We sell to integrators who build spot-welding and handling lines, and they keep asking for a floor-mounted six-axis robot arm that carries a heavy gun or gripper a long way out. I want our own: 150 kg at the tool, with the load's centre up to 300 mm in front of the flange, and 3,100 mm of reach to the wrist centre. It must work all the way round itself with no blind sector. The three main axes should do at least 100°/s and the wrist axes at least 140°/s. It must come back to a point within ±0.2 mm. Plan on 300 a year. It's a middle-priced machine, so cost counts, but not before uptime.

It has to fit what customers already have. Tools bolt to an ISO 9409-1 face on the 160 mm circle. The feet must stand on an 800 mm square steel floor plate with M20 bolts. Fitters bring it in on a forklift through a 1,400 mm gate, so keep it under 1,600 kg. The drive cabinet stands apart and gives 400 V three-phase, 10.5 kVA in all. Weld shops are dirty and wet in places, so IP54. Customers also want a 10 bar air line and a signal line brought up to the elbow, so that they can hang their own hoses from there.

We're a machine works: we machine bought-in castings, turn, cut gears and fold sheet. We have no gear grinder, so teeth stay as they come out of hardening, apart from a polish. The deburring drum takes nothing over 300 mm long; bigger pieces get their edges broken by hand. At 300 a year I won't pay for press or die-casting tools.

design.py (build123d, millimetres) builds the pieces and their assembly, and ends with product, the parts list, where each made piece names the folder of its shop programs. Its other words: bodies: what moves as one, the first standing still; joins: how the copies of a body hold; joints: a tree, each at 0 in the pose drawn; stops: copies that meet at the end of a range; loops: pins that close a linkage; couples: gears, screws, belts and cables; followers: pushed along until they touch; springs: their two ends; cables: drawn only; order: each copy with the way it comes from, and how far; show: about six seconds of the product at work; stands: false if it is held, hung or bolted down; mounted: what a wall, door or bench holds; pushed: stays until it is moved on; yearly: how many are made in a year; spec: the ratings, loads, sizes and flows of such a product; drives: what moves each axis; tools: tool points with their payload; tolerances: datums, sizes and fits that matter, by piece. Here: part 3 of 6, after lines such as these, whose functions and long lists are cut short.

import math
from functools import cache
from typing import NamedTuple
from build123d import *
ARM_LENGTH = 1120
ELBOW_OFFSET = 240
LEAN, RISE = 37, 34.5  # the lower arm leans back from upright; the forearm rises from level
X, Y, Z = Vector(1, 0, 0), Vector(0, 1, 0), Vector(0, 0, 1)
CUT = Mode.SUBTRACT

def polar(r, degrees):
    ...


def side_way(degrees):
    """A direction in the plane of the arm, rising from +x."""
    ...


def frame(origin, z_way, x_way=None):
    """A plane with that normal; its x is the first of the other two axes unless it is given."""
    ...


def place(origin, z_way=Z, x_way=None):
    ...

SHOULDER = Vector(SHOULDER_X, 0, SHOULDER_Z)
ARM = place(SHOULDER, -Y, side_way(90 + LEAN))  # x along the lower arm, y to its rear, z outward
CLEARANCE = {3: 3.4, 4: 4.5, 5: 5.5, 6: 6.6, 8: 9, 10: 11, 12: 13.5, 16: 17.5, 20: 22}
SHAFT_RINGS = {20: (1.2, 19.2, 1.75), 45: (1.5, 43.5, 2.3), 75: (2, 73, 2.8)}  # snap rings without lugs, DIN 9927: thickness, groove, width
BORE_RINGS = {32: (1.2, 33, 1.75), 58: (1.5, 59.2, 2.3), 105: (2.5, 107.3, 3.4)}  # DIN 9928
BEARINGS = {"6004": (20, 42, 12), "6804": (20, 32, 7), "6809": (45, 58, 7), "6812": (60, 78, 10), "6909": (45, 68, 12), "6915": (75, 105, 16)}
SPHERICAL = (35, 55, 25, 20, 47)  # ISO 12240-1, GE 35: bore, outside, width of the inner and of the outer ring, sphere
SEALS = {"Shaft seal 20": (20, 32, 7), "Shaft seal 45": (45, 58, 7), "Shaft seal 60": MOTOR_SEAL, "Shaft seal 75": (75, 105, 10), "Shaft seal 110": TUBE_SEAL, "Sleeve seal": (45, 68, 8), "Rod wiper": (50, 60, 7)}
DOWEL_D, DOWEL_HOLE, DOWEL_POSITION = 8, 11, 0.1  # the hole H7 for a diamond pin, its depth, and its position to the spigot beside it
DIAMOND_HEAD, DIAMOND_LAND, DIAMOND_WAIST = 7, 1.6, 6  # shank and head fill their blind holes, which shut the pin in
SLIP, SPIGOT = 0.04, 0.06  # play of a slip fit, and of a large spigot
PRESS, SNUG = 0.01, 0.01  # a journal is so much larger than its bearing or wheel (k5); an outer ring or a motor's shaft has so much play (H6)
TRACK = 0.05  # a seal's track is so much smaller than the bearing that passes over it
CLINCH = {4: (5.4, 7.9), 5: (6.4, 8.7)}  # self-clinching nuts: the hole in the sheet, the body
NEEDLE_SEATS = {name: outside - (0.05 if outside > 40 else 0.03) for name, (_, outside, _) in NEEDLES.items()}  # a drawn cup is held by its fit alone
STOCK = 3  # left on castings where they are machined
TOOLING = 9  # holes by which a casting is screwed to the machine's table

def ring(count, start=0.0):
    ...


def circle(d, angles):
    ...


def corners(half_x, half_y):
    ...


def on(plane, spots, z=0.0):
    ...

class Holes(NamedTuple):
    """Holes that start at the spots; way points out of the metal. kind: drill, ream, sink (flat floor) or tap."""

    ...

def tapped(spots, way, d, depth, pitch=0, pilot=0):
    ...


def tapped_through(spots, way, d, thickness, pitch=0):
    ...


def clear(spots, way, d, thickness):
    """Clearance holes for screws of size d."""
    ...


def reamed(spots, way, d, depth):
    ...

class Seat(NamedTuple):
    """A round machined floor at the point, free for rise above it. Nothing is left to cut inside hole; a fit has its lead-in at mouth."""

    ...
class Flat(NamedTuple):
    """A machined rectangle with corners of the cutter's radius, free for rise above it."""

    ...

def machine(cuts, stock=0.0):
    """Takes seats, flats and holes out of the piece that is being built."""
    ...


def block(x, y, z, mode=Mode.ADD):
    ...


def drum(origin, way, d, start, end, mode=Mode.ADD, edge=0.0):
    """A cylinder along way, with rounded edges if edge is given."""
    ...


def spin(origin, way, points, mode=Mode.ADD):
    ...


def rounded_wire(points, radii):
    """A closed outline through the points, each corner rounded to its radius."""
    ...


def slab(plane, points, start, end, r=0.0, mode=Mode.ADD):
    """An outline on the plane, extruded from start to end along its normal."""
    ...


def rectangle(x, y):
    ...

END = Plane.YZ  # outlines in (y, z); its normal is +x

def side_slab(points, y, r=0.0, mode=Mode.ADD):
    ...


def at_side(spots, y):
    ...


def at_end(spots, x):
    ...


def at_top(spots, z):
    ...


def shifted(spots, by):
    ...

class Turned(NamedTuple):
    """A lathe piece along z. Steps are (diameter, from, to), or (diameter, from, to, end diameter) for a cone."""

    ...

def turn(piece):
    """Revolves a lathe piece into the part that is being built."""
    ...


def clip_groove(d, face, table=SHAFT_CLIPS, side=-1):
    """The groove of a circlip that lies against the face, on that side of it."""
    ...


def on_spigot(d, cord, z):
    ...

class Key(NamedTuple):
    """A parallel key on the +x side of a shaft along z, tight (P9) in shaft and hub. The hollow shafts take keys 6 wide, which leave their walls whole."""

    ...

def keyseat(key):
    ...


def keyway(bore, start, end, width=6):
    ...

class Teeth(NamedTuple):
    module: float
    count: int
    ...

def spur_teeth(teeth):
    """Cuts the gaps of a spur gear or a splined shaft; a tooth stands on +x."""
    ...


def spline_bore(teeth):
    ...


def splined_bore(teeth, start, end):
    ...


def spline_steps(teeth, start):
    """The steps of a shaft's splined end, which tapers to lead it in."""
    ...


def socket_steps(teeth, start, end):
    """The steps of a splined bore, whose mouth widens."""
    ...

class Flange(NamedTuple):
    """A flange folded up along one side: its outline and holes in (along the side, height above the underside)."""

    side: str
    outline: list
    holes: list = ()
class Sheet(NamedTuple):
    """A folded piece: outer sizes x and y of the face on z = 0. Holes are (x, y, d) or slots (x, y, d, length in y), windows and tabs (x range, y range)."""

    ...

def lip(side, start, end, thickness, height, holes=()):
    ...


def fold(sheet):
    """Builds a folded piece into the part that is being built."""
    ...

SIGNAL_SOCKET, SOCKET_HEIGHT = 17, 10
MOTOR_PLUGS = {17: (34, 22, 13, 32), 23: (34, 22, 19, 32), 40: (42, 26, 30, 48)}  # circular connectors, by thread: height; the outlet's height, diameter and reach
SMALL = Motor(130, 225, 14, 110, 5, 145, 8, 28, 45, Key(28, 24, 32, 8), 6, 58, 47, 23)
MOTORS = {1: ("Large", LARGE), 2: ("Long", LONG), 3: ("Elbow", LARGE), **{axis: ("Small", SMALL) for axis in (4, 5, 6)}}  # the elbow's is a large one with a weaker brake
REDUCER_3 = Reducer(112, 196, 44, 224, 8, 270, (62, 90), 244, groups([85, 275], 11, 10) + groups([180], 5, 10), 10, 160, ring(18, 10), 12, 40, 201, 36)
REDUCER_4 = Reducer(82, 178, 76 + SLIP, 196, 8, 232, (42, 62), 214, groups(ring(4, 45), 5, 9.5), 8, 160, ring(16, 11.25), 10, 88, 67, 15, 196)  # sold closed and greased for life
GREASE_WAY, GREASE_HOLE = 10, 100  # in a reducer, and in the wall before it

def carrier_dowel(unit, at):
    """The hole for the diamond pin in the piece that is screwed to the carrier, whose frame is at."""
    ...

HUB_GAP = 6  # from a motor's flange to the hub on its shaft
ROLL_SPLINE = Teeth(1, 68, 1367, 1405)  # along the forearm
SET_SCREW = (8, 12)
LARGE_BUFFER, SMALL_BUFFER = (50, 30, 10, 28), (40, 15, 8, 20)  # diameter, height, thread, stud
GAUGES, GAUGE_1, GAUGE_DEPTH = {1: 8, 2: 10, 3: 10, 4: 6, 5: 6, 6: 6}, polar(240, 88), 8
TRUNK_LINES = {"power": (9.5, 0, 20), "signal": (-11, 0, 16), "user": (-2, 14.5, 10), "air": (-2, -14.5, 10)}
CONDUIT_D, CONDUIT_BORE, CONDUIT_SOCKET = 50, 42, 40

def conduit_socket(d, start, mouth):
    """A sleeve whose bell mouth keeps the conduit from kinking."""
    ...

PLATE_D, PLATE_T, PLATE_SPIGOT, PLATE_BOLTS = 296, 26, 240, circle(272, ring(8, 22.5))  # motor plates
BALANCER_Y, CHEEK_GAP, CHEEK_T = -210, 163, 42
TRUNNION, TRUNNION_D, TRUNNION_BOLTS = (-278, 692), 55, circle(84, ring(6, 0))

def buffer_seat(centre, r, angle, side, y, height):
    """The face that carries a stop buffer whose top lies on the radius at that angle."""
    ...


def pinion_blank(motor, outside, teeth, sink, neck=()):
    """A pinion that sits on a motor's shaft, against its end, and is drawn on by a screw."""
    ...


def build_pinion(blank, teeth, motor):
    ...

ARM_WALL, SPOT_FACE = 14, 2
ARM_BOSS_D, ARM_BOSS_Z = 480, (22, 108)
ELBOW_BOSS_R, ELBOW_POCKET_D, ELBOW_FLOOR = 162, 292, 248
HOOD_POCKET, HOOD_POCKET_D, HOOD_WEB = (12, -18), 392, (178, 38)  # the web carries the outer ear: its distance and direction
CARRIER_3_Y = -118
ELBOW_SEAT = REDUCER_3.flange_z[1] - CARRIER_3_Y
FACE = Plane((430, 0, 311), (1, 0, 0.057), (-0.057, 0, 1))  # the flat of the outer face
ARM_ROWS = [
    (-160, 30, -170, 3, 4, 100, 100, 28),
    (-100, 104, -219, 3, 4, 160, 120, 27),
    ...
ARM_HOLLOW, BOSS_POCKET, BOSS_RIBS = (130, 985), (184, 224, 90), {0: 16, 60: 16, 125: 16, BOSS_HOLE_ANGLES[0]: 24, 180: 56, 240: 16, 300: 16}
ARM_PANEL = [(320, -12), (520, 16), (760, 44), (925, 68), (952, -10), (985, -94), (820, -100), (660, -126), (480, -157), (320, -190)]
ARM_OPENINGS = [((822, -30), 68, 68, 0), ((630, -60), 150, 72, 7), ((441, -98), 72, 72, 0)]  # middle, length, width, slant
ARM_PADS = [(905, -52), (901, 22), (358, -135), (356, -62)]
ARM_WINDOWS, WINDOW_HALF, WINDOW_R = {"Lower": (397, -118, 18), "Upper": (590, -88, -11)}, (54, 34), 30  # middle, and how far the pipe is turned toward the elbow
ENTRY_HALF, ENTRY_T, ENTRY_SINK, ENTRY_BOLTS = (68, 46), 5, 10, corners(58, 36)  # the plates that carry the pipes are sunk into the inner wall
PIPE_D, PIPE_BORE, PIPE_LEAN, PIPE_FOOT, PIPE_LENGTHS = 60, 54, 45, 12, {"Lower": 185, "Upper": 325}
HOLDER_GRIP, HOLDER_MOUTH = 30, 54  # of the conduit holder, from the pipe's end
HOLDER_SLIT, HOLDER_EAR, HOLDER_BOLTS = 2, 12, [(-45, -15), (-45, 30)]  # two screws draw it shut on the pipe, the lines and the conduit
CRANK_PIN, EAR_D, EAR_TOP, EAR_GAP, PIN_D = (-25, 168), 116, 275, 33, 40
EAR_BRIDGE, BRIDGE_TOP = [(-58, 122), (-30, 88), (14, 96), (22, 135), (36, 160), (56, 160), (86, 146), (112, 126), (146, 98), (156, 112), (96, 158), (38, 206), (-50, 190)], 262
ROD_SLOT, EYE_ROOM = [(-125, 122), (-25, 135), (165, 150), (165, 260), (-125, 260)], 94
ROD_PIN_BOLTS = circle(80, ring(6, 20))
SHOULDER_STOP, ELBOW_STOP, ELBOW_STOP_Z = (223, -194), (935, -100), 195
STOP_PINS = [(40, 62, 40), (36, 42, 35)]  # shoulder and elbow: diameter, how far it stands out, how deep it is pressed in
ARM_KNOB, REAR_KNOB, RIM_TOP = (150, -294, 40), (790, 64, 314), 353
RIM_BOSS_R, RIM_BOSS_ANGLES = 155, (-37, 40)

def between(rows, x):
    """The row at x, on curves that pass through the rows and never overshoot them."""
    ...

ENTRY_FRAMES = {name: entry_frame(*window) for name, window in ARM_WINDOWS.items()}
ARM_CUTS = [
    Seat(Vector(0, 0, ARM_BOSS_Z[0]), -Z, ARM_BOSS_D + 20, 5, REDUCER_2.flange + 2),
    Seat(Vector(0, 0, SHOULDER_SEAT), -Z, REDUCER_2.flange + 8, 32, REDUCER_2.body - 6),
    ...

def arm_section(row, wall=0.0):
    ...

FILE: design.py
@cache
def arm_casting():
    first, last = ARM_ROWS[0][0], ARM_ROWS[-1]
    rows = [between(ARM_ROWS, x) for x in (*range(first, 240, 50), *range(240, 960, 80), *range(960, ARM_LENGTH + 1, 40))]
    for angle in range(12, 85, 12):  # round the elbow
        along, across = polar(1, 90 - angle)
        top = last[5] + 0.057 * ELBOW_BOSS_R * along
        rows.append((ARM_LENGTH + ELBOW_BOSS_R * along, last[1] * across, last[2] * across, 4 * across + 0.5, 4 * across + 0.5, top, top, last[7]))
    low, high = ARM_HOLLOW
    pin_z = -BALANCER_Y
    with BuildPart() as part:
        add(Solid.make_loft([arm_section(row) for row in rows]))
        drum((0, 0, 0), Z, ARM_BOSS_D, ARM_BOSS_Z[0] - STOCK, ARM_BOSS_Z[1], edge=6)
        with BuildSketch(Plane.XY.offset(ARM_BOSS_Z[1])):
            with Locations(Location(HOOD_POCKET, HOOD_WEB[1])):
                Circle(HOOD_POCKET_D / 2)
                with Locations((HOOD_WEB[0] + 50, 0)):
                    Rectangle(100, HOOD_POCKET_D, mode=CUT)
        extrude(amount=300, mode=CUT)
        spin((0, 0, 0), Z, [(0, ARM_BOSS_Z[1] - 4), (116, ARM_BOSS_Z[1] - 4), (126, ARM_BOSS_Z[1] + 1), (0, ARM_BOSS_Z[1] + 1)], CUT)
        # the two ears for the balancer's rod
        ear = shifted([(-EAR_D / 2, -EAR_D / 2), (20, -EAR_D / 2 + 2), (62, -14), (125, -14), (66, 44), (-EAR_D / 2, EAR_D / 2 + 14)], CRANK_PIN)
        slab(Plane.XY, ear, ARM_BOSS_Z[1] - 8, EAR_TOP - 1, [EAR_D / 2 - 2, 30, 16, 0, 60, EAR_D / 2 - 2])
        drum((*CRANK_PIN, 0), Z, EAR_D - 6, pin_z + EAR_GAP, EAR_TOP + STOCK)
        slab(Plane.XY, EAR_BRIDGE, ARM_BOSS_Z[1] - 8, BRIDGE_TOP, 6)
        slab(Plane.XY, ROD_SLOT, pin_z - EAR_GAP, pin_z + EAR_GAP, 0, CUT)
        drum((*CRANK_PIN, 0), Z, EYE_ROOM, pin_z - EAR_GAP, pin_z + EAR_GAP, CUT)
        drum((*CRANK_PIN, 0), Z, PIN_D - 10, 136, EAR_TOP + 5, CUT)
        can_room()
        # elbow boss
        drum((ARM_LENGTH, 0, 0), Z, 284, ELBOW_SEAT - STOCK, ELBOW_SEAT + 20)
        spin((ARM_LENGTH, 0, 0), Z, [(0, ELBOW_FLOOR + SPOT_FACE), (120, ELBOW_FLOOR + SPOT_FACE), (128, ELBOW_FLOOR + 9), (190, ELBOW_FLOOR + 9), (202, ELBOW_FLOOR + SPOT_FACE), (ELBOW_POCKET_D - 16, ELBOW_FLOOR + SPOT_FACE), (ELBOW_POCKET_D - 6, ELBOW_FLOOR + 9), (ELBOW_POCKET_D, 380), (0, 380)], CUT)
        slab(Plane.XY, shifted([polar(r, angle) for r, way in ((127, 1), (107, -1)) for angle in range(-24, 25, 8)[::way]], (ARM_LENGTH, 0)), ELBOW_FLOOR, ELBOW_FLOOR + 9)
        for angle in RIM_BOSS_ANGLES:
            for r in (RIM_BOSS_R, RIM_BOSS_R - 8):
                drum(Vector(polar(r, angle)) + X * ARM_LENGTH, Z, 30, ELBOW_SEAT + 2, RIM_TOP - (r < RIM_BOSS_R), edge=2)
        drum((*SHOULDER_STOP, 0), Z, 72, ARM_BOSS_Z[0] - STOCK, 80)
        drum((*ELBOW_STOP, 0), Z, 64, ELBOW_STOP_Z - STOCK, 245)
        drum(ARM_KNOB, Y, 14, 0, 35, edge=2)
        drum(REAR_KNOB, Y, 14, 0, 18, edge=2)
        # sunk panel with its pads, and the hollow with its openings
        slab(FACE, shifted(ARM_PANEL, (-FACE.origin.X, 0)), -6, 20, [10, 300, 300, 10, 120, 8, 300, 300, 300, 10], CUT)
        for x, y in ARM_PADS:
            slab(Plane.XY, shifted(corners(30, 12), (x, y)), 295, FACE.origin.Z + 0.057 * (x - FACE.origin.X), 5)
        with BuildPart(mode=CUT):
            add(Solid.make_loft([arm_section(between(ARM_ROWS, low + (high - low) * k / 18), ARM_WALL) for k in range(19)]))
            drum((*HOOD_POCKET, 0), Z, HOOD_POCKET_D + 2 * ARM_WALL, 0, 400, CUT)
            block((0, 232), (-90, 200), (0, 400), CUT)
            can_room(ARM_WALL)
            drum((0, 0, 0), Z, ARM_BOSS_D, 0, ARM_BOSS_Z[1] + 2, CUT)
            drum((ARM_LENGTH, 0, 0), Z, ELBOW_POCKET_D + 2 * ARM_WALL, 0, 400, CUT)
            drum((*SHOULDER_STOP, 0), Z, 70, 0, 79, CUT)
            drum((*ELBOW_STOP, 0), Z, 62, 0, 244, CUT)
        with BuildSketch():  # the shoulder boss is cored from the inner side
            Circle(BOSS_POCKET[1])
            Circle(BOSS_POCKET[0], mode=CUT)
            for angle, width in BOSS_RIBS.items():
                Rectangle(ARM_BOSS_D / 2, width, rotation=angle, align=(Align.MIN, Align.CENTER), mode=CUT)
            fillet(vertices(), 8)
        extrude(amount=BOSS_POCKET[2], mode=CUT)
        with BuildSketch(Plane.XY.offset(270)):
            for middle, length, width, slant in ARM_OPENINGS:
                with Locations(middle):
                    SlotOverall(length, width, rotation=slant) if length > width else Circle(width / 2)
        extrude(amount=100, mode=CUT)
        for entry in ENTRY_FRAMES.values():
            slab(entry, corners(ENTRY_HALF[0] + 10, ENTRY_HALF[1] + 10), -20, 3, 16)
            slab(entry, corners(ENTRY_HALF[0] + 2, ENTRY_HALF[1] + 2), 0, 2 * ENTRY_SINK, 10, CUT)
            slab(entry, corners(*WINDOW_HALF), -30, 1, WINDOW_R, CUT)
    return part.part


def make_lower_arm():
    with BuildPart() as part:
        add(arm_casting())
        machine(ARM_CUTS)
    return part.part


ENTRY_SLOT, ENTRY_R = shifted(corners(37, 24), (PIPE_FOOT - 2, 0)), (8, 23)  # corner radii of plate and slot
HOLDER_HOLES = clear(at_side(HOLDER_BOLTS, HOLDER_EAR), Y, 6, HOLDER_EAR - HOLDER_SLIT)


@cache
def make_entry_plate():
    with BuildPart() as part:
        slab(Plane.XY, corners(*ENTRY_HALF), 0, ENTRY_T, ENTRY_R[0])
        slab(Plane.XY, ENTRY_SLOT, 0, ENTRY_T, ENTRY_R[1], CUT)
        machine([clear(at_top(ENTRY_BOLTS, ENTRY_T), Z, 6, ENTRY_T)])
    return part.part


def build_guide_pipe(length):
    """Its mitred foot is welded on the entry plate."""
    turn(Turned([(PIPE_D, -PIPE_D, length)], [(PIPE_BORE, -PIPE_D, length)], edge=0))
    split(bisect_by=Plane.XY.rotated((0, -PIPE_LEAN, 0)))


def make_lower_guide_pipe():
    with BuildPart() as part:
        build_guide_pipe(PIPE_LENGTHS["Lower"])
    return part.part


def make_upper_guide_pipe():
    with BuildPart() as part:
        build_guide_pipe(PIPE_LENGTHS["Upper"])
    return part.part


@cache
def make_conduit_holder():
    """It is clamped on a pipe that ends at z = 0."""
    with BuildPart() as part:
        side_slab(rectangle((HOLDER_BOLTS[0][0] - 9, -PIPE_D / 2 - 2), (2 - HOLDER_GRIP, HOLDER_MOUTH - 10)), (-HOLDER_EAR, HOLDER_EAR), 3)
        conduit_socket(PIPE_D + 14, -HOLDER_GRIP, HOLDER_MOUTH)
        drum((0, 0, 0), Z, PIPE_D, -HOLDER_GRIP, 0, CUT)
        block((-PIPE_D, TRUNK_LINES["signal"][0]), (-HOLDER_SLIT / 2, HOLDER_SLIT / 2), (-HOLDER_GRIP, HOLDER_MOUTH), CUT)
        machine([HOLDER_HOLES, tapped_through(at_side(HOLDER_BOLTS, -HOLDER_SLIT / 2), Y, 6, HOLDER_EAR)])
    return part.part


def stop_pin(d, out, depth):
    """A solid pin, with a thread in its end to pull it by."""
    return Turned([(d + 0.04, -depth, out)], edge=1), tapped([Z * out], Z, 8, 12)


SHOULDER_STOP_PIN, ELBOW_STOP_PIN = (stop_pin(*size) for size in STOP_PINS)


def make_shoulder_stop_pin():
    with BuildPart() as part:
        turn(SHOULDER_STOP_PIN[0])
        machine(SHOULDER_STOP_PIN[1:])
    return part.part


def make_elbow_stop_pin():
    with BuildPart() as part:
        turn(ELBOW_STOP_PIN[0])
        machine(ELBOW_STOP_PIN[1:])
    return part.part


# ---------------------------------------------------------------- Balancer: z along the rod, from the trunnions
PIN_CENTRE = (ARM * Pos(*CRANK_PIN, -BALANCER_Y)).position
TRUNNION_CENTRE = Vector(TRUNNION[0], BALANCER_Y, TRUNNION[1])
ROD_WAY, PIN_DISTANCE = (PIN_CENTRE - TRUNNION_CENTRE).normalized(), (PIN_CENTRE - TRUNNION_CENTRE).length
CAN = place(TRUNNION_CENTRE, ROD_WAY, Y)
CAN_D, CAN_BORE, CAN_Z = 290, 274, (-176, 262)
CAN_RING_D, CAN_RING_BORE, CAN_MOUTH, CAN_FRONT = 297, 258, 310, 340
CAN_BOLTS, BUSH_BOLTS, CAP_BOLTS = circle(278, ring(12, 15)), circle(85, ring(4)), circle(104, ring(4, 45))  # the rod's eye comes in between the bush's screws
STOP_LEAN, CAN_ROOM, CAN_ROOM_R = 68.5, 6, 10  # the arm's lean with its rear buffer half squeezed; the gap and corner radius of its recess for the can's rim
CAN_BOSS_D, CAN_BOSS_X = 80, (131, CHEEK_GAP - 3.8)
WELDED_PLAY = 0.6  # of the front plate in the welded ring
LIFTING_BOSSES = [(60, 120), (120, 120)]  # angle round the can, and place along it
CAN_RING = Turned([(CAN_BORE - 0.2, CAN_Z[1] - 6, CAN_Z[1]), (CAN_RING_D, CAN_Z[1], CAN_MOUTH)], [(CAN_RING_BORE, CAN_Z[1] - 6, CAN_MOUTH)], edge=1)
CAN_RING_TAPS = tapped(at_top(CAN_BOLTS, CAN_MOUTH), Z, 10, 25)
REAR_FACE = CAN_Z[0] - 15
REAR_PLATE = Turned([(CAN_D - 12, REAR_FACE, REAR_FACE + 6, CAN_D), (CAN_D, REAR_FACE + 6, CAN_Z[0]), (CAN_BORE - 0.2, CAN_Z[0], CAN_Z[0] + 5)], [(76, REAR_FACE, CAN_Z[0] + 5)], edge=1)
JACK_HOLES = tapped_through(at_top([(0, 95), (0, -95)], REAR_FACE), -Z, 20, 20, 1.5)  # jacking bolts hold the piston here while the balancer is fitted
REAR_PLATE_CUTS = [tapped(at_top(CAP_BOLTS, REAR_FACE), -Z, 6, 13), JACK_HOLES]
REAR_CAP = Turned([(122, 0, 14)], [(76, 0, 10)], edge=1)
REAR_CAP_HOLES = clear(at_top(CAP_BOLTS, 14), Z, 6, 14)
SPRING_SEAT, BUSH_D, ROD_D, ROD_THREAD = CAN_MOUTH - 4, 70, 50, (30, 2)
SPRING_PILOTS, SPRING_STEP, PISTON_RIM, PISTON_T = (194, 142, 98), 5, 12, 32  # steps on the piston and the front plate centre the springs
LUBE_Z, LUBE_WAY, WIPER_Z = CAN_MOUTH + 9, Vector(polar(1, 30)), CAN_FRONT + 3  # grease goes from a nipple round the bush, and through it to the rod
FRONT_PLATE = Turned([(SPRING_PILOTS[2], SPRING_SEAT - 14, SPRING_SEAT - SPRING_STEP), (SPRING_PILOTS[1], SPRING_SEAT - SPRING_STEP, SPRING_SEAT), (CAN_RING_BORE - WELDED_PLAY, SPRING_SEAT, CAN_MOUTH), (CAN_RING_D, CAN_MOUTH, CAN_MOUTH + 18), (256, CAN_MOUTH + 18, CAN_FRONT)], [(BUSH_D, SPRING_SEAT - 14, CAN_FRONT)], inner_grooves=[(BUSH_D + 12, LUBE_Z - 4, LUBE_Z + 2)], edge=1)
FRONT_PLATE_HOLES = clear(at_top(CAN_BOLTS, CAN_MOUTH + 18), Z, 10, 18)
FRONT_PLATE_CUTS = [FRONT_PLATE_HOLES, tapped(at_top(BUSH_BOLTS, CAN_FRONT), Z, 6, 13), tapped([LUBE_WAY * CAN_RING_D / 2 + Z * LUBE_Z], LUBE_WAY, 10, 10, 1, 108)]
ROD_BUSH = Turned([(BUSH_D - SLIP, 220, CAN_FRONT), (100, CAN_FRONT, CAN_FRONT + 10)], [(ROD_D + 0.08, 220, WIPER_Z), (SEALS["Rod wiper"][1], WIPER_Z, CAN_FRONT + 10)], inner_grooves=[(ROD_D + 3, LUBE_Z - 4, LUBE_Z + 2)], edge=1)
BUSH_FEED = Holes([LUBE_WAY * BUSH_D / 2 + Z * (LUBE_Z - 1)], LUBE_WAY, 4, 10)
BUSH_HOLES = clear(at_top(BUSH_BOLTS, CAN_FRONT + 10), Z, 6, 10)
EYE_D, EYE_WIDTH, EYE_SHANK, EYE_THREAD = 84, 60, 72, 34
PISTON_Z, ROD_TAIL = -596, 28  # along the rod from the pin
PISTON_SEATS = [PISTON_RIM + k * SPRING_STEP for k in range(3)]
PISTON = Turned([(254, 0, PISTON_RIM), *zip(SPRING_PILOTS, PISTON_SEATS, [*PISTON_SEATS[1:], PISTON_T])], [(ROD_THREAD[0] + 0.5, 0, PISTON_T)], edge=1)
ROD = Turned([(ROD_THREAD[0], PISTON_Z - ROD_TAIL, PISTON_Z + PISTON_T), (ROD_D, PISTON_Z + PISTON_T, -EYE_SHANK), (ROD_THREAD[0], -EYE_SHANK, EYE_THREAD - EYE_SHANK)], grooves=[(27, PISTON_Z + 5, PISTON_Z + 10), (27, -EYE_SHANK, 5 - EYE_SHANK)], edge=1.5)
ROD_THREADS = [(PISTON_Z - ROD_TAIL, PISTON_Z + 5), (5 - EYE_SHANK, EYE_THREAD - EYE_SHANK)]
EYE_TAP = tapped([Vector(0, 0, -EYE_SHANK)], -Z, ROD_THREAD[0], EYE_THREAD + 3, ROD_THREAD[1], EYE_THREAD + 6)

EYE_LOCK = tapped([Vector(0, -ROD_THREAD[0] / 2 - SET_SCREW[1], 17 - EYE_SHANK)], -Y, SET_SCREW[0], SET_SCREW[1] + 3)  # a set screw keeps the rod from turning out
# Outer diameter, wire, active coils, free length, seat on the piston, seat on the front plate: together 121 N/mm, 19 to 37 kN
# The springs are hot-wound coils with ground ends, the middle one left-handed; each is drawn as a tube
SPRINGS = {"Outer": (250, 26, 8, 630, PISTON_SEATS[0], SPRING_SEAT), "Middle": (188, 21, 10.25, 600, PISTON_SEATS[1], SPRING_SEAT), "Inner": (136, 16, 13.75, 585, PISTON_SEATS[2], SPRING_SEAT - SPRING_STEP)}
SPRING_GRADE = "54SiCr6, hardened and tempered to 1500 MPa"
# The cheeks give under the springs' pull, the outer one by 12 minutes of arc, so the can hangs on spherical bearings
CAN_SEAT_X, TRUNNION_BEARING_X = CAN_BOSS_X[1] - SPHERICAL[3], CAN_BOSS_X[1] - SPHERICAL[3] / 2
CAN_BOSS = Turned([(CAN_BOSS_D - 0.2, *CAN_BOSS_X)], [(SPHERICAL[4], CAN_SEAT_X - 4, CAN_SEAT_X), (SPHERICAL[1] - 2 * PRESS, CAN_SEAT_X, CAN_BOSS_X[1])], edge=1)  # bored in line after welding
LIFTING_BOSS = Turned([(15.8, CAN_BORE / 2, CAN_D / 2), (26, CAN_D / 2, CAN_D / 2 + 18)], edge=1)
LIFTING_BOSS_TAP = tapped([Vector(0, 0, CAN_D / 2 + 18)], Z, 10, 12)
JOURNAL_Z = TRUNNION_BEARING_X - CHEEK_GAP - CHEEK_T
JOURNAL_ENDS = (JOURNAL_Z - SPHERICAL[2] / 2, JOURNAL_Z + SPHERICAL[2] / 2 + 0.3)
TRUNNION_PIN = Turned([(SPHERICAL[0] - SNUG, *JOURNAL_ENDS), (TRUNNION_D, JOURNAL_ENDS[1], 0), (110, 0, 12)], edge=1)
TRUNNION_PIN_HOLES = clear(at_top(TRUNNION_BOLTS, 12), Z, 8, 12)
TRUNNION_PIN_CUTS = [TRUNNION_PIN_HOLES, tapped([Vector(0, 0, 12)], Z, 10, 10, 1, 14 - JOURNAL_Z), Holes([Vector(SPHERICAL[0] / 2, 0, JOURNAL_Z)], X, 4, SPHERICAL[0] / 2)]
ROD_PIN = Turned([(PIN_D, -138, 0), (106, 0, 10)], edge=1)
ROD_PIN_HOLES = clear(at_top(ROD_PIN_BOLTS, 10), Z, 6, 10)
ROD_PIN_CUTS = [ROD_PIN_HOLES, tapped([Vector(0, 0, 10)], Z, 10, 10, 1, 80), Holes([Vector(PIN_D / 2, 0, -BALANCER_Y - EAR_TOP)], X, 4, PIN_D / 2)]


def can_room(wall=0):
    """Takes the recess for the can's rim out of the lower arm, or with a wall round it out of the arm's core."""
    trunnion = frame(SHOULDER, -Y, side_way(90 + STOP_LEAN)).to_local_coords(TRUNNION_CENTRE)
    rod_way, room = (Vector(*CRANK_PIN, -BALANCER_Y) - trunnion).normalized(), CAN_ROOM + wall
    drum(trunnion, rod_way, CAN_RING_D + 2 * room, CAN_Z[1] - room, CAN_FRONT + room, CUT, CAN_ROOM_R + wall)


def around_can(angle, z=0):
    x, y = polar(1, angle)
    return frame((0, 0, z), Vector(x, y, 0), Z)


CAN_CUTS = [*(Holes([X * side * CAN_D / 2], X * side, CAN_BOSS_D, 20) for side in (1, -1)), *(Holes(on(around_can(*spot), [(0, 0)], CAN_D / 2), around_can(*spot).z_dir, 16, 10) for spot in LIFTING_BOSSES)]


def spring_length(spring):
    return round(spring[5] - PIN_DISTANCE - PISTON_Z - spring[4], 2)


def make_can():
    with BuildPart() as part:
        turn(Turned([(CAN_D, *CAN_Z)], [(CAN_BORE, *CAN_Z)], edge=0))
        machine(CAN_CUTS)
    return part.part


def make_can_ring():
    with BuildPart() as part:
        turn(CAN_RING)
        machine([CAN_RING_TAPS])
    return part.part


def make_can_rear_plate():
    with BuildPart() as part:
        turn(REAR_PLATE)
        machine(REAR_PLATE_CUTS)
    return part.part


def make_can_front_plate():
    with BuildPart() as part:
        turn(FRONT_PLATE)
        machine(FRONT_PLATE_CUTS)
    return part.part


def make_can_cap():
    with BuildPart() as part:
        turn(REAR_CAP)
        machine([REAR_CAP_HOLES])
    return part.part


@cache
def make_can_boss():
    with BuildPart() as part:
        turn(CAN_BOSS)
    return part.part


@cache
def make_lifting_boss():
    with BuildPart() as part:
        turn(LIFTING_BOSS)
        machine([LIFTING_BOSS_TAP])
    return part.part


def make_rod_bush():
    with BuildPart() as part:
        turn(ROD_BUSH)
        machine([BUSH_HOLES, BUSH_FEED])
    return part.part


def make_piston():
    with BuildPart() as part:
        turn(PISTON)
    return part.part


def make_rod():
    with BuildPart() as part:
        turn(ROD)
    return part.part


def make_rod_eye():
    """The pin runs along x, the rod toward -z."""
    with BuildPart() as part:
        with BuildSketch(Plane.YZ):
            Circle(EYE_D / 2)
            Rectangle(EYE_WIDTH - 6, EYE_SHANK, align=(Align.CENTER, Align.MAX))
            fillet([v for v in vertices() if -EYE_D / 2 < v.Y < -1], 12)
            Circle(NEEDLE_SEATS["HK4020"] / 2, mode=CUT)
        extrude(amount=EYE_WIDTH / 2, both=True)
        machine([EYE_TAP, EYE_LOCK])
    return part.part


def build_spring(spring):
    outer, wire = spring[:2]
    turn(Turned([(outer, 0, spring_length(spring))], [(outer - 2 * wire, 0, spring_length(spring))], edge=0))


def make_outer_spring():
    with BuildPart() as part:
        build_spring(SPRINGS["Outer"])
    return part.part


def make_middle_spring():
    with BuildPart() as part:
        build_spring(SPRINGS["Middle"])
    return part.part


def make_inner_spring():
    with BuildPart() as part:
        build_spring(SPRINGS["Inner"])
    return part.part


@cache
def make_trunnion_pin():
    with BuildPart() as part:
        turn(TRUNNION_PIN)
        machine(TRUNNION_PIN_CUTS)
    return part.part


def make_rod_pin():
    with BuildPart() as part:
        turn(ROD_PIN)
        machine(ROD_PIN_CUTS)
    return part.part


# ---------------------------------------------------------------- Elbow housing: x along axis 4, the elbow's axis below the origin
ELBOW_AXIS = Vector(0, 0, -ELBOW_OFFSET)
ELBOW_DRUM_D, ELBOW_DRUM_Y, CARRIER_3_WALL = 300, (-144, -62), 30
ELBOW_REDUCER = frame(ELBOW_AXIS + Y * CARRIER_3_Y, -Y, side_way(90 + LEAN - RISE))
ELBOW_PLATE = frame(ELBOW_AXIS + Y * (ELBOW_DRUM_Y[1] + PLATE_T), -Y, X)
MOTOR_WALL_X, CHAMBER_X, HOUSING_FRONT = 85, (104, 217), 240
HOUSING_Y, HOUSING_Z = (-140, 163), (-130, 152)
WHEEL_TEETH, PINION_COUNT = Teeth(2, 72, 0, 20), 36
WRIST_MOTOR_ANGLES = {4: -27, 5: 50, 6: 130}  # by axis
WRIST_MOTORS = {axis: polar((WHEEL_TEETH.pitch + 2 * PINION_COUNT) / 2, angle) for axis, angle in WRIST_MOTOR_ANGLES.items()}
WHEEL_X = {4: 190, 5: 151, 6: 122}  # where each wheel's teeth begin
ROOT_BORE, ROOT_PCD = 190, 226
ROOT_SPIGOT = ROOT_BORE - 2 * SPIGOT  # both faces of this fit are milled
ROOT_BOLTS, ROOT_DOWEL = circle(ROOT_PCD, ring(16)), polar(ROOT_PCD / 2, 78.75)
PORT_BOSS = (138, 12)
TOP_LUG, MARK_PAD, MARK_PAD_Y = ((-48, 48), (110, 158)), (141, -245), -148
BRACKET_BOLTS = [(176, -200), (176, -245), (176, -290)]
GUARD_X, GUARD_PAD_BOLTS = 152, [(-82, -345), (-82, -375)]
COVER_SIDE_BOLTS, COVER_TOP_BOLTS = [(104, 120), (104, 76)], [(104, -60), (104, 110)]
JUNCTION, JUNCTION_BOLTS = (-30, -444), [(-68, -444), (68, -444)]
ELBOW_STOP_R, ELBOW_STOP_ANGLES, STOP_BLOCK_Y = 210, (23.7, 102), -187  # the front buffer stops the forearm before it reaches the lower arm
STOP_BLOCKS = [(-34, 0), (44, 0), (82, 64), (-34, 106)], [(-72, 0), (22, 0), (22, 55), (-72, 75)]  # outward from each buffer, and back from its seat
BLOCK_POCKET, BLOCK_GUSSET = [(-22, 36), (48, 36), (62, 58), (-22, 88)], [(-9, -101), (-22, -40), (88, -40), (88, -110)]
GAUGE_3 = ELBOW_AXIS + side_way(90 + RIM_BOSS_ANGLES[0]) * RIM_BOSS_R + Y * STOP_BLOCK_Y
ELBOW_BUFFERS = [buffer_seat(ELBOW_AXIS, ELBOW_STOP_R, angle, side, STOP_BLOCK_Y + SMALL_BUFFER[0] / 2, SMALL_BUFFER[1]) for angle, side in zip(ELBOW_STOP_ANGLES, (-1, 1))]
ELBOW_CARRIER = clear(on(ELBOW_REDUCER, REDUCER_3.carrier_bolts, -CARRIER_3_WALL), Y, 12, CARRIER_3_WALL)
HOUSING_TOOLING_X = [(-76, -412), (-76, -462), (148, 140)]
HOUSING_TOOLING_Y = [(-40, -455), (40, -455), (168, -170), (158, -294)]
HOUSING_NIPPLE = Vector(187, 0, 150)
HOUSING_CUTS = [
    Seat(X * HOUSING_FRONT, X, 330, 5, ROOT_BORE - 6),
    Seat(X * (CHAMBER_X[1] - 4), X, ROOT_BORE, 28, ROOT_BORE - 6, HOUSING_FRONT - CHAMBER_X[1] + 4),
    *(Flat(Vector(MOTOR_WALL_X, *spot), -X, 136, 136, 5) for spot in WRIST_MOTORS.values()),
    *(Seat(Vector(CHAMBER_X[0] + 4, *spot), -X, SMALL.pilot, 24, SMALL.pilot - 6, CHAMBER_X[0] + 4 - MOTOR_WALL_X) for spot in WRIST_MOTORS.values()),
    Seat(ELBOW_AXIS + Y * (CARRIER_3_Y - 5), -Y, REDUCER_3.body + 12, 30, REDUCER_3.hub - 6),
    Seat(ELBOW_AXIS + Y * CARRIER_3_Y, -Y, REDUCER_3.hub + SPIGOT, 6, GREASE_HOLE, 5),
    Seat(Vector(PORT_BOSS[0], -150, PORT_BOSS[1]), -Y, 34, 12),
    Seat(ELBOW_AXIS + Y * ELBOW_DRUM_Y[1], Y, 302, 5, PLATE_SPIGOT - 6),
    Seat(ELBOW_AXIS + Y * (CARRIER_3_Y + CARRIER_3_WALL), Y, PLATE_SPIGOT, 27, 128, ELBOW_DRUM_Y[1] - CARRIER_3_Y - CARRIER_3_WALL),
    Holes(at_end(HOUSING_TOOLING_X[:2], -80), -X, TOOLING, 165),
    Holes(at_end(HOUSING_TOOLING_X[2:], MOTOR_WALL_X - STOCK), -X, TOOLING, 85),
    Holes(at_side(HOUSING_TOOLING_Y, ELBOW_DRUM_Y[0]), -Y, TOOLING, 90),
    tapped(at_end(ROOT_BOLTS, HOUSING_FRONT), X, 10, 17, pilot=20),
    tapped(at_end([p for spot in WRIST_MOTORS.values() for p in shifted(SMALL.bolts, spot)], MOTOR_WALL_X), -X, 8, 13, pilot=15.5),
    ELBOW_CARRIER,
    tapped(on(ELBOW_PLATE, PLATE_BOLTS, PLATE_T), Y, 10, 22),
    tapped(at_side([PORT_BOSS], -150), -Y, 20, 18, 1.5, 56),
    tapped(at_side(BRACKET_BOLTS, ELBOW_DRUM_Y[0]), -Y, 8, 16),
    tapped(at_side(shifted([(0, -15), (0, 15)], MARK_PAD), MARK_PAD_Y), -Y, 5, 10),
    tapped(at_end(GUARD_PAD_BOLTS, GUARD_X), X, 6, 13),
    tapped(at_side(COVER_SIDE_BOLTS, HOUSING_Y[0]), -Y, 6, 10, pilot=12),
    tapped(at_top(COVER_TOP_BOLTS, HOUSING_Z[1]), Z, 6, 10, pilot=12),
    tapped(at_side(JUNCTION_BOLTS, ELBOW_DRUM_Y[1] - 2), Y, 6, 14),
    *(tapped([seat.origin], seat.z_dir, 8, 23) for seat in ELBOW_BUFFERS),
    tapped([HOUSING_NIPPLE], Z, 10, 10, 1, 55),
    carrier_dowel(REDUCER_3, ELBOW_REDUCER),
    reamed(at_end([ROOT_DOWEL], HOUSING_FRONT), X, DOWEL_D, DOWEL_HOLE),
    reamed([GAUGE_3], -Y, GAUGES[3], 2 * GAUGE_DEPTH),
]


@cache
def elbow_casting():
    back = rectangle(HOUSING_Y, HOUSING_Z)
    near = ELBOW_DRUM_Y[0]
    with BuildPart() as part:
        # gear chamber: square behind, round at the forearm
        slab(END, back, MOTOR_WALL_X - STOCK, 128, 16)
        add(Solid.make_loft([rounded_wire(at_end(back, 128), 16), rounded_wire(at_end(rectangle((-136, 152), (-133, 136)), 222), [128, 70, 120, 128])], ruled=True))
        drum((0, 0, 0), X, 264, 200, HOUSING_FRONT + STOCK)
        side_slab([(168, 100), (236, 100), (236, 150), (168, 150)], (-38, 38), 5)
        slab(END, rectangle(*TOP_LUG), 220, 235, 5)
        drum((PORT_BOSS[0], 0, PORT_BOSS[1]), -Y, 58, 120, 160, edge=3)
        side_slab(rectangle((PORT_BOSS[0], 205), (-14, 2)), (-148, -120), 4)
        drum((180, 0, 45), -Y, 20, 110, 146, edge=2)
        slab(Plane.XY, rectangle((124, 152), (-130, -85)), 110, HOUSING_Z[1] + 4, 5)
        # drum round the elbow's axis, and the neck to the chamber
        drum(ELBOW_AXIS, Y, ELBOW_DRUM_D, near, ELBOW_DRUM_Y[1] + STOCK, edge=3)
        side_slab([(10, -110), (90, -40), (205, -60), (232, -125), (198, -150), (198, -322), (GUARD_X, -322), (GUARD_X, -390), (70, -390), (60, -250)], (near + 0.5, ELBOW_DRUM_Y[1] - 2), [0, 0, 0, 5, 10, 5, 0, 5, 0, 0])
        side_slab(rectangle((158, 196), (-304, -186)), (near, -100), 5)
        side_slab(shifted(corners(8, 24), MARK_PAD), (MARK_PAD_Y, near + 5), 3)
        side_slab(rectangle((-80, 80), (-474, -350)), (-88, ELBOW_DRUM_Y[1] - 2), 10)
        # stop blocks; a gusset ties the rear one to the drum and the neck
        for seat, side, outline, y, mode in zip([*ELBOW_BUFFERS, ELBOW_BUFFERS[0]], (1, -1, 1), [*STOP_BLOCKS, BLOCK_POCKET], (-110, near - 1, STOP_BLOCK_Y + 6), (Mode.ADD, Mode.ADD, CUT)):
            radial = seat.z_dir.cross(Y) * side
            side_slab([(p.X, p.Z) for p in (seat.origin + radial * a - seat.z_dir * b for a, b in outline)], (STOP_BLOCK_Y, y), 4, mode)
        side_slab(BLOCK_GUSSET, (near - 2, ELBOW_DRUM_Y[1] - 4))
        drum(GAUGE_3, Y, 26, 0, near + 4 - STOP_BLOCK_Y)
        with BuildSketch(END.offset(CHAMBER_X[0])) as chamber:
            Circle(100)
            with Locations(*WRIST_MOTORS.values()):
                Circle(SMALL.pilot / 2 + 1)
        extrude(amount=44, mode=CUT)
        drum((0, 0, 0), X, 200, CHAMBER_X[0], CHAMBER_X[1], CUT)
        for axis, spot in WRIST_MOTORS.items():
            drum((0, *spot), X, 84, CHAMBER_X[0], max(WHEEL_X[axis] + 26, 150), CUT)
        drum((0, *polar(108, 220)), X, 84, CHAMBER_X[0], 190, CUT)
        with BuildPart(mode=CUT):  # a pocket in the far side of the neck
            side_slab([(60, -378), (128, -378), (128, -308), (184, -308), (184, -146), (60, -146)], (-116, -60), 6)
            drum(ELBOW_AXIS, Y, ELBOW_DRUM_D + 6, near, 0, CUT)
            block((0, 86), (near, 0), (-400, -300), CUT)
        drum(ELBOW_AXIS, Y, GREASE_HOLE, near, 0, CUT)
        drum(ELBOW_AXIS, Y, PLATE_D + 6, ELBOW_DRUM_Y[1] + STOCK, HOUSING_Y[1] + 5, CUT)  # the motor plate passes here
    return part.part


def make_elbow_housing():
    with BuildPart() as part:
        add(elbow_casting())
        machine(HOUSING_CUTS)
    return part.part


# Covers of the elbow's motors, and the bracket for the user's valves
COVER_T, COVER_REAR, COVER_FAR, COVER_BOTTOM, COVER_SEAM = 2, -224, 260, -504, -135
LAP_BOLTS = [(x, COVER_SEAM - 14) for x in (-190, -50, 90)]
COVER_TOP = HOUSING_Z[1] + COVER_T
COVER_PLACE = place((0, 0, COVER_TOP), -Z, X)  # y runs to the near side
WRIST_MOTOR_COVER = Sheet(
    COVER_T, (COVER_REAR, 122), (-COVER_FAR - COVER_T, COVER_T - HOUSING_Y[0]),
    [Flange("+y", [(COVER_REAR + 4, 4), (COVER_REAR + 4, COVER_TOP + 36), (104, COVER_TOP + 36), (104, 108), (118, 96), (118, 4)], [(x, COVER_TOP - z, CLEARANCE[6]) for x, z in COVER_SIDE_BOLTS]),
     lip("-x", 2 - COVER_FAR, -HOUSING_Y[0] - 2, COVER_T, COVER_TOP - COVER_SEAM - 1),
     lip("-y", COVER_REAR + 4, 118, COVER_T, COVER_TOP - COVER_SEAM + 26, [(x, COVER_TOP - z, CLEARANCE[5]) for x, z in LAP_BOLTS])],
    [(x, -y, CLEARANCE[6]) for x, y in COVER_TOP_BOLTS])
USER_OUTLETS = [(-455, 70), (-400, 70)]  # the user's signals and air, in the rear wall
# The conduit passes round the covers and comes in from the far side, through an elbow that swivels in its flange
CONDUIT_INLET, CONDUIT_TURN, CONDUIT_BEND, CONDUIT_NECK, CONDUIT_REACH = (-122, -282), 205, 70, 20, 110  # the way it points; its bend's radius, start and end
CONDUIT_FLANGE, CONDUIT_BOLTS, INLET_D, INLET_COLLAR = (116, 6), circle(100, ring(4, 45)), 54, 6
INLET_BOLTS = shifted(circle(100, ring(4, 45 + CONDUIT_TURN)), CONDUIT_INLET)
ELBOW_GUARD_PLACE = place((0, COVER_FAR, 0), -Y, X)
ELBOW_GUARD = Sheet(
    COVER_T, (COVER_REAR, GUARD_X + COVER_T), (COVER_BOTTOM, COVER_SEAM),
    [lip("-x", COVER_BOTTOM + 4, COVER_SEAM, COVER_T, 250, [(*spot, 20.5) for spot in USER_OUTLETS]),
     Flange("+x", [(COVER_BOTTOM + 4, 4), (COVER_BOTTOM + 4, 360), (-328, 360), (-328, 316), (COVER_SEAM, 316), (COVER_SEAM, 4)], [(z, COVER_FAR - y, CLEARANCE[6]) for y, z in GUARD_PAD_BOLTS]),
     Flange("-y", [(COVER_REAR + 4, 4), (COVER_REAR + 4, 306), (0, 306), (0, 360), (GUARD_X - 2, 360), (GUARD_X - 2, 4)], [])],
    [(*CONDUIT_INLET, INLET_D), *((*spot, CLINCH[5][0]) for spot in [*LAP_BOLTS, *INLET_BOLTS])])
ELBOW_GUARD_NUTS, INLET_NUTS = (Holes(at_top(spots, 0), -Z, 5, COVER_T) for spots in (LAP_BOLTS, INLET_BOLTS))
BRACKET_T, BRACKET_X = 5, 290
BRACKET_PLACE = place((BRACKET_X, 0, 0), -X, -Y)  # x runs to the near side
VALVE_BRACKET = Sheet(
    BRACKET_T, (-79, BRACKET_T - ELBOW_DRUM_Y[0]), (-328, -150),
    [Flange("+x", [(-318, 2 * BRACKET_T), (-318, 132), (-176, 132), (-150, 74), (-150, 2 * BRACKET_T)], [(z, BRACKET_X - x, CLEARANCE[8]) for x, z in BRACKET_BOLTS]),  # its corner clears the buffer
     lip("-y", -79, -ELBOW_DRUM_Y[0] - BRACKET_T, BRACKET_T, 128)],
    [(-138, -174, 18, 30), (-138, -230, 18, 30)], tabs=[((-163, -79), (-260, -150))])


def make_wrist_motor_cover():
    with BuildPart() as part:
        fold(WRIST_MOTOR_COVER)
    return part.part


def make_elbow_guard():
    with BuildPart() as part:
        fold(ELBOW_GUARD)
    return part.part


def make_valve_bracket():
    with BuildPart() as part:
        fold(VALVE_BRACKET)
    return part.part


def conduit_neck(play, mode):
    """The flange's neck, whose bead keeps the elbow on."""
    d, bead = CONDUIT_D + 6 + 2 * play, CONDUIT_D + 11 + 2 * play
    spin((0, 0, 0), Z, [(0, 1), (d, 1), (d, 12 - play), (bead, 12 - play), (bead, 16 + play), (d, 16 + play), (d, CONDUIT_NECK - 1 + play), (0, CONDUIT_NECK - 1 + play)], mode)


def make_conduit_flange():
    """Its collar lines the hole in the guard."""
    with BuildPart() as part:
        drum((0, 0, 0), Z, CONDUIT_FLANGE[0], 0, CONDUIT_FLANGE[1])
        drum((0, 0, 0), Z, INLET_D - 0.2, -INLET_COLLAR, 0)
        conduit_neck(0, Mode.ADD)
        spin((0, 0, 0), Z, [(0, -INLET_COLLAR), (CONDUIT_BORE + 8, -INLET_COLLAR), (CONDUIT_BORE + 4, -COVER_T), (CONDUIT_BORE + 4, CONDUIT_NECK), (0, CONDUIT_NECK)], CUT)
        machine([clear(at_top(CONDUIT_BOLTS, CONDUIT_FLANGE[1]), Z, 5, CONDUIT_FLANGE[1])])
    return part.part


def make_conduit_elbow():
    """The conduit leaves it toward +x."""
    level = Z * (CONDUIT_NECK + CONDUIT_BEND)
    with BuildPart() as part:
        with BuildSketch(Plane.XY.offset(CONDUIT_NECK)):
            Circle(CONDUIT_D / 2 + 4)
            Circle(CONDUIT_BORE / 2 + 2, mode=CUT)
        revolve(axis=Axis((CONDUIT_BEND, 0, CONDUIT_NECK), Y), revolution_arc=90)
        drum((0, 0, 0), Z, CONDUIT_D + 20, CONDUIT_FLANGE[1] + 0.2, CONDUIT_NECK)
        conduit_neck(0.1, CUT)
        drum((0, 0, 0), Z, CONDUIT_BORE + 4, 0, CONDUIT_NECK, CUT)
        drum(level, X, CONDUIT_D + 14, CONDUIT_BEND, CONDUIT_REACH)
        spin(level, X, [(0, CONDUIT_BEND), (CONDUIT_D + 0.5, CONDUIT_BEND), (CONDUIT_D + 0.5, CONDUIT_REACH - 12), (CONDUIT_D + 8, CONDUIT_REACH), (0, CONDUIT_REACH)], CUT)
    return part.part


# The junction box has one room for power and one for signals, each with a rail 240 long: for 24 terminals of 6.2 and 32 of 5.2.
# Each row on its lid has a trunk's gland and a keyed socket for each of motors 3 to 6
JUNCTION_HALF, JUNCTION_HEIGHT, JUNCTION_FLOOR, JUNCTION_ROWS = (130, 50), 70, 4, (26, -26)
TRUNK_GLAND_X, TRUNK_GLANDS, GLAND_HEIGHT = 20, (36, 30), 26  # M32 and M25, across flats
BOX_SOCKET_X = {3: 74, 4: -105, 5: -70, 6: -35}
BOX_PLUGS = {40: ("Large box plug", 70), 23: ("Box plug", 55), 17: ("Signal box plug", 48)}  # straight, by thread: name and length
BOX_SOCKETS = {(axis, k): (x, y, (MOTORS[axis][1].power_socket, SIGNAL_SOCKET)[k]) for axis, x in BOX_SOCKET_X.items() for k, y in enumerate(JUNCTION_ROWS)}
JUNCTION_HOLES = clear([Vector(x - JUNCTION[0], 0, JUNCTION_FLOOR) for x, _ in JUNCTION_BOLTS], Z, 6, JUNCTION_FLOOR)


def make_junction_box():
    half_x, half_y = JUNCTION_HALF
    with BuildPart() as part:
        slab(Plane.XY, corners(half_x, half_y), 0, JUNCTION_HEIGHT, 6)
        for y in ((8, half_y - 3), (3 - half_y, -8)):
            slab(Plane.XY, rectangle((3 - half_x, half_x - 3), y), 3, JUNCTION_HEIGHT - 3, 4, CUT)
        for y, across, (_, _, d) in zip(JUNCTION_ROWS, TRUNK_GLANDS, TRUNK_LINES.values()):
            with BuildSketch(Plane.XY.offset(JUNCTION_HEIGHT)), Locations((TRUNK_GLAND_X, y)):
                RegularPolygon(across / 2, 6, major_radius=False)
            extrude(amount=GLAND_HEIGHT)
            drum((TRUNK_GLAND_X, y, JUNCTION_HEIGHT), Z, d, -5, GLAND_HEIGHT, CUT)
        for x, y, d in BOX_SOCKETS.values():
            drum((x, y, JUNCTION_HEIGHT), Z, d, 0, SOCKET_HEIGHT)
        machine([JUNCTION_HOLES, Holes([Vector(spot.X, 0, JUNCTION_HEIGHT) for spot in JUNCTION_HOLES.spots], Z, 12, JUNCTION_HEIGHT - JUNCTION_FLOOR, "sink")])
    return part.part


@cache
def make_box_plug(socket):
    length = BOX_PLUGS[socket][1]
    with BuildPart() as part:
        turn(Turned([(socket + 5, 0, 18), (socket + 2, 18, length - 12), (MOTOR_PLUGS[socket][2], length - 12, length)], [(socket, 0, SOCKET_HEIGHT)], edge=1))
    return part.part


# ---------------------------------------------------------------- Wrist drive in the elbow and the forearm. Along z, from above the elbow's axis
PINION_TEETH = {axis: Teeth(2, PINION_COUNT, x - 1 - MOTOR_WALL_X - HUB_GAP, x + 21 - MOTOR_WALL_X - HUB_GAP) for axis, x in WHEEL_X.items()}
WRIST_PINIONS = {axis: pinion_blank(SMALL, [(46, 0, teeth.start), (teeth.tip, teeth.start, teeth.end)], teeth, 6.5) for axis, teeth in PINION_TEETH.items()}
WHEEL_BORES, WHEEL_LENGTH = {4: 70, 5: 42, 6: 18}, 30
WHEELS = {axis: Turned([(WHEEL_TEETH.tip, 0, 20), (bore + 22, 20, WHEEL_LENGTH)], [(bore, 0, WHEEL_LENGTH)]) for axis, bore in WHEEL_BORES.items()}  # warmed to go on
WHEEL_START = {4: WHEEL_X[4], 5: WHEEL_X[5], 6: WHEEL_X[6] - 10}  # the wheel of axis 6 has its hub to the rear
WHEEL_KEYS = {axis: Key(WHEEL_BORES[axis], start + WHEEL_LENGTH / 2) for axis, start in WHEEL_START.items()}
# Each shaft is located by a bearing at the elbow, behind a seal that keeps the gears' grease out of the forearm; the seals go on over a sleeve
SHAFT_BEARINGS = {4: ("6915", 237), 5: ("6809", 192), 6: ("6804", 152)}  # and where each begins
SEAL_GAP, FRONT_BEARING_X, COLLAR_FACE = 0.5, 1333, 1375  # from a seal to its snap ring
# Each shaft is welded and straightened first; then its seats, tracks and splines are induction-hardened, and it is ground between centres
TUBES = {4: (76, 70, 263, 1323), 5: (48, 42, 207, 1357), 6: (25, 20, 170, 1339)}  # diameter, bore, from, to
TUBE_SPIGOT, PILOT_PLAY = 10, 0.8
BEND_SPLINE, TWIST_SPLINE = Teeth(1, 40, 245, 276), Teeth(0.8, 21, 290, 316)  # behind the wrist centre
MIDDLE_PILOT = 54


def rear_end(axis, start, shoulder, inside=(), inner_grooves=()):
    """Seat of the wheel, track of the seal, journal, shoulder, and the spigot in the tube."""
    (name, z), hub, (tube, tube_bore, tube_start, _) = SHAFT_BEARINGS[axis], WHEEL_START[axis] + WHEEL_LENGTH, TUBES[axis]
    (d, _, width), groove = BEARINGS[name], clip_groove(BEARINGS[name][0], z, SHAFT_RINGS)
    shoulders = [(shoulder, z + width, tube_start)] if shoulder > tube else [(shoulder, z + width, tube_start - 6), (tube, tube_start - 6, tube_start)]
    steps = [(WHEEL_BORES[axis] + PRESS, start, hub), (d - TRACK, hub, groove[1]), (d + PRESS, groove[1], z + width), *shoulders, (tube_bore - 0.1, tube_start, tube_start + TUBE_SPIGOT)]
    return Turned(steps, inside, [clip_groove(WHEEL_BORES[axis], WHEEL_START[axis]), groove], inner_grooves)


def hollow_rear_end(axis, start, shoulder, bore):
    """It holds the bearing and the seal of the next shaft."""
    name, z = SHAFT_BEARINGS[axis + 1]
    _, outside, width = BEARINGS[name]
    return rear_end(axis, start, shoulder, [(outside + SNUG, start, z + width), (bore, z + width, TUBES[axis][2] + TUBE_SPIGOT)], [clip_groove(outside, z, BORE_RINGS)])


OUTER_REAR_END, MIDDLE_REAR_END, INNER_REAR_END = hollow_rear_end(4, 182.5, 82, MIDDLE_PILOT + PILOT_PLAY), hollow_rear_end(5, 143, 49, 28), rear_end(6, 108, 23.5)
# The outer shaft has a floating bearing in the collar, and each front end pilots the next until the wrist is on.
# The three splines meet one after the other, each on a cone, and slide for the scatter of the welded lengths and for heat
FRONT_RING_X = FRONT_BEARING_X + BEARINGS["6915"][2]
OUTER_FRONT_END = Turned(
    [(TUBES[4][1] - 0.1, TUBES[4][3] - TUBE_SPIGOT, TUBES[4][3]), (82, TUBES[4][3], FRONT_BEARING_X), (75 + PRESS, FRONT_BEARING_X, FRONT_RING_X + 4), *spline_steps(ROLL_SPLINE, FRONT_RING_X + 4)],
    [(MIDDLE_PILOT + PILOT_PLAY, TUBES[4][3] - TUBE_SPIGOT, ROLL_SPLINE.end)], [clip_groove(75, FRONT_RING_X, SHAFT_RINGS, 1), (65, FRONT_RING_X + 4, ROLL_SPLINE.start)])


def front_socket(axis, d, teeth, end):
    """It is welded over its tube's end."""
    tube, _, _, tube_end = TUBES[axis]
    return Turned([(d, tube_end - 6, end)], [(tube + 0.1, tube_end - 6, tube_end), *socket_steps(teeth, tube_end, end)])


MIDDLE_FRONT_END, INNER_FRONT_END = front_socket(5, MIDDLE_PILOT, BEND_SPLINE, 1420), front_socket(6, spline_bore(BEND_SPLINE) - PILOT_PLAY, TWIST_SPLINE, 1372)


def make_roll_pinion():
    with BuildPart() as part:
        build_pinion(WRIST_PINIONS[4], PINION_TEETH[4], SMALL)
    return part.part


def make_bend_pinion():
    with BuildPart() as part:
        build_pinion(WRIST_PINIONS[5], PINION_TEETH[5], SMALL)
    return part.part


def make_flange_pinion():
    with BuildPart() as part:
        build_pinion(WRIST_PINIONS[6], PINION_TEETH[6], SMALL)
    return part.part


def build_wheel(axis):
    turn(WHEELS[axis])
    spur_teeth(WHEEL_TEETH)
    keyway(WHEEL_BORES[axis], 0, WHEEL_LENGTH)


def make_outer_wheel():
    with BuildPart() as part:
        build_wheel(4)
    return part.part


def make_middle_wheel():
    with BuildPart() as part:
        build_wheel(5)
    return part.part


def make_inner_wheel():
    with BuildPart() as part:
        build_wheel(6)
    return part.part


def build_tube(axis):
    d, bore, start, end = TUBES[axis]
    turn(Turned([(d, start, end)], [(bore, start, end)], edge=0))


def make_outer_tube():
    with BuildPart() as part:
        build_tube(4)
    return part.part


def make_middle_tube():
    with BuildPart() as part:
        build_tube(5)
    return part.part


def make_inner_tube():
    with BuildPart() as part:
        build_tube(6)
    return part.part


def make_outer_rear_end():
    with BuildPart() as part:
        turn(OUTER_REAR_END)
        keyseat(WHEEL_KEYS[4])
    return part.part


def make_middle_rear_end():
    with BuildPart() as part:
        turn(MIDDLE_REAR_END)
        keyseat(WHEEL_KEYS[5])
    return part.part


def make_inner_rear_end():
    with BuildPart() as part:
        turn(INNER_REAR_END)
        keyseat(WHEEL_KEYS[6])
    return part.part


def make_outer_front_end():
    with BuildPart() as part:
        turn(OUTER_FRONT_END)
        spur_teeth(ROLL_SPLINE)
    return part.part


def make_middle_front_end():
    with BuildPart() as part:
        turn(MIDDLE_FRONT_END)
        splined_bore(BEND_SPLINE, *MIDDLE_FRONT_END.outside[0][1:])
    return part.part


def make_inner_front_end():
    with BuildPart() as part:
        turn(INNER_FRONT_END)
        splined_bore(TWIST_SPLINE, *INNER_FRONT_END.outside[0][1:])
    return part.part


# ---------------------------------------------------------------- Forearm: along z, from above the elbow's axis; y is up
# One casting; the fits at both ends are machined on it
ROOT_FLANGE_D, ROOT_FLANGE_T, ROOT_NECK, COLLAR_D, FOREARM_WALL = 260, 20, 204, 228, 13
TUBE_ROOT, TUBE_END = (196, 290), (160, 1303)  # diameter and place
FOREARM_PADS, PAD_SIZE, FOREARM_REAR, FLANGE_BACK = (430, 665), (60, 26), 222, HOUSING_FRONT + ROOT_FLANGE_T
COLLAR_OUTLINE = [(168, 1309), (172, 1319), (COLLAR_D - 14, COLLAR_FACE - 40), (COLLAR_D, COLLAR_FACE - 30), (COLLAR_D, COLLAR_FACE + STOCK)]
COLLAR_PAD = (-15, 15), (COLLAR_FACE - 40, COLLAR_FACE - 18)  # beside the gauge hole of axis 4
ROOT_SEAT, ROOT_SHOULDER, COLLAR_FLOOR = BEARINGS["6915"][1] + SNUG, 96, COLLAR_FACE - 21
ROOT_FLOOR, COLLAR_SEAT = SHAFT_BEARINGS[4][1] + BEARINGS["6915"][2], FRONT_BEARING_X - 3
ROOT_O_RING, ROOT_RING_GROOVE = on_spigot(ROOT_BORE, 3, 231), clip_groove(105, SHAFT_BEARINGS[4][1], BORE_RINGS)

ROOT_HOLES = clear(at_top(ROOT_BOLTS, FLANGE_BACK), Z, 10, ROOT_FLANGE_T)
ROOT_TOOLING = Holes(at_top(circle(ROOT_FLANGE_D - 17, ring(4, 56.25)), FLANGE_BACK), Z, TOOLING, ROOT_FLANGE_T + 1)
SPLINE_PORT = tapped([Vector(COLLAR_D / 2, 0, COLLAR_FLOOR)], X, 10, 10, 1, 62)  # grease goes in before the front bearing and through the three splines


def tube_d(z):
    return TUBE_ROOT[0] + (TUBE_END[0] - TUBE_ROOT[0]) * (z - TUBE_ROOT[1]) / (TUBE_END[1] - TUBE_ROOT[1])


def pad_top(z):
    return round(tube_d(z) / 2 + 16)


FOREARM_CUTS = [
    Seat(Z * FOREARM_REAR, -Z, ROOT_BORE + 16, 5, ROOT_SHOULDER),
    Seat(Z * ROOT_FLOOR, -Z, ROOT_SEAT, ROOT_FLOOR - FOREARM_REAR + 1, ROOT_SHOULDER, ROOT_FLOOR - FOREARM_REAR),
    Seat(Z * COLLAR_FACE, Z, COLLAR_D + 10, 5, REDUCER_4.body - 6),
    Seat(Z * COLLAR_FLOOR, Z, REDUCER_4.body + SPIGOT, 22, ROOT_SHOULDER, COLLAR_FACE - COLLAR_FLOOR),
    Seat(Z * COLLAR_SEAT, Z, ROOT_SEAT, 25, ROOT_SHOULDER, COLLAR_FLOOR - COLLAR_SEAT),
    *(Flat(Vector(0, pad_top(z), z), Y, 80, 46, 5) for z in FOREARM_PADS),
    ROOT_TOOLING,
    ROOT_HOLES,
    reamed(at_top([ROOT_DOWEL], HOUSING_FRONT), -Z, DOWEL_D, DIAMOND_HEAD),
    tapped(at_top(REDUCER_4.case_bolts, COLLAR_FACE), Z, 8, 27, pilot=30),  # three diameters engage, so the thread is stronger than the screw
    SPLINE_PORT,
    reamed([Vector(-COLLAR_D / 2, 0, COLLAR_FACE - 12)], -X, GAUGES[4], GAUGE_DEPTH),
    *(tapped([Vector(x, pad_top(z), z) for x in (-16, 16)], Y, 8, 14) for z in FOREARM_PADS),
]
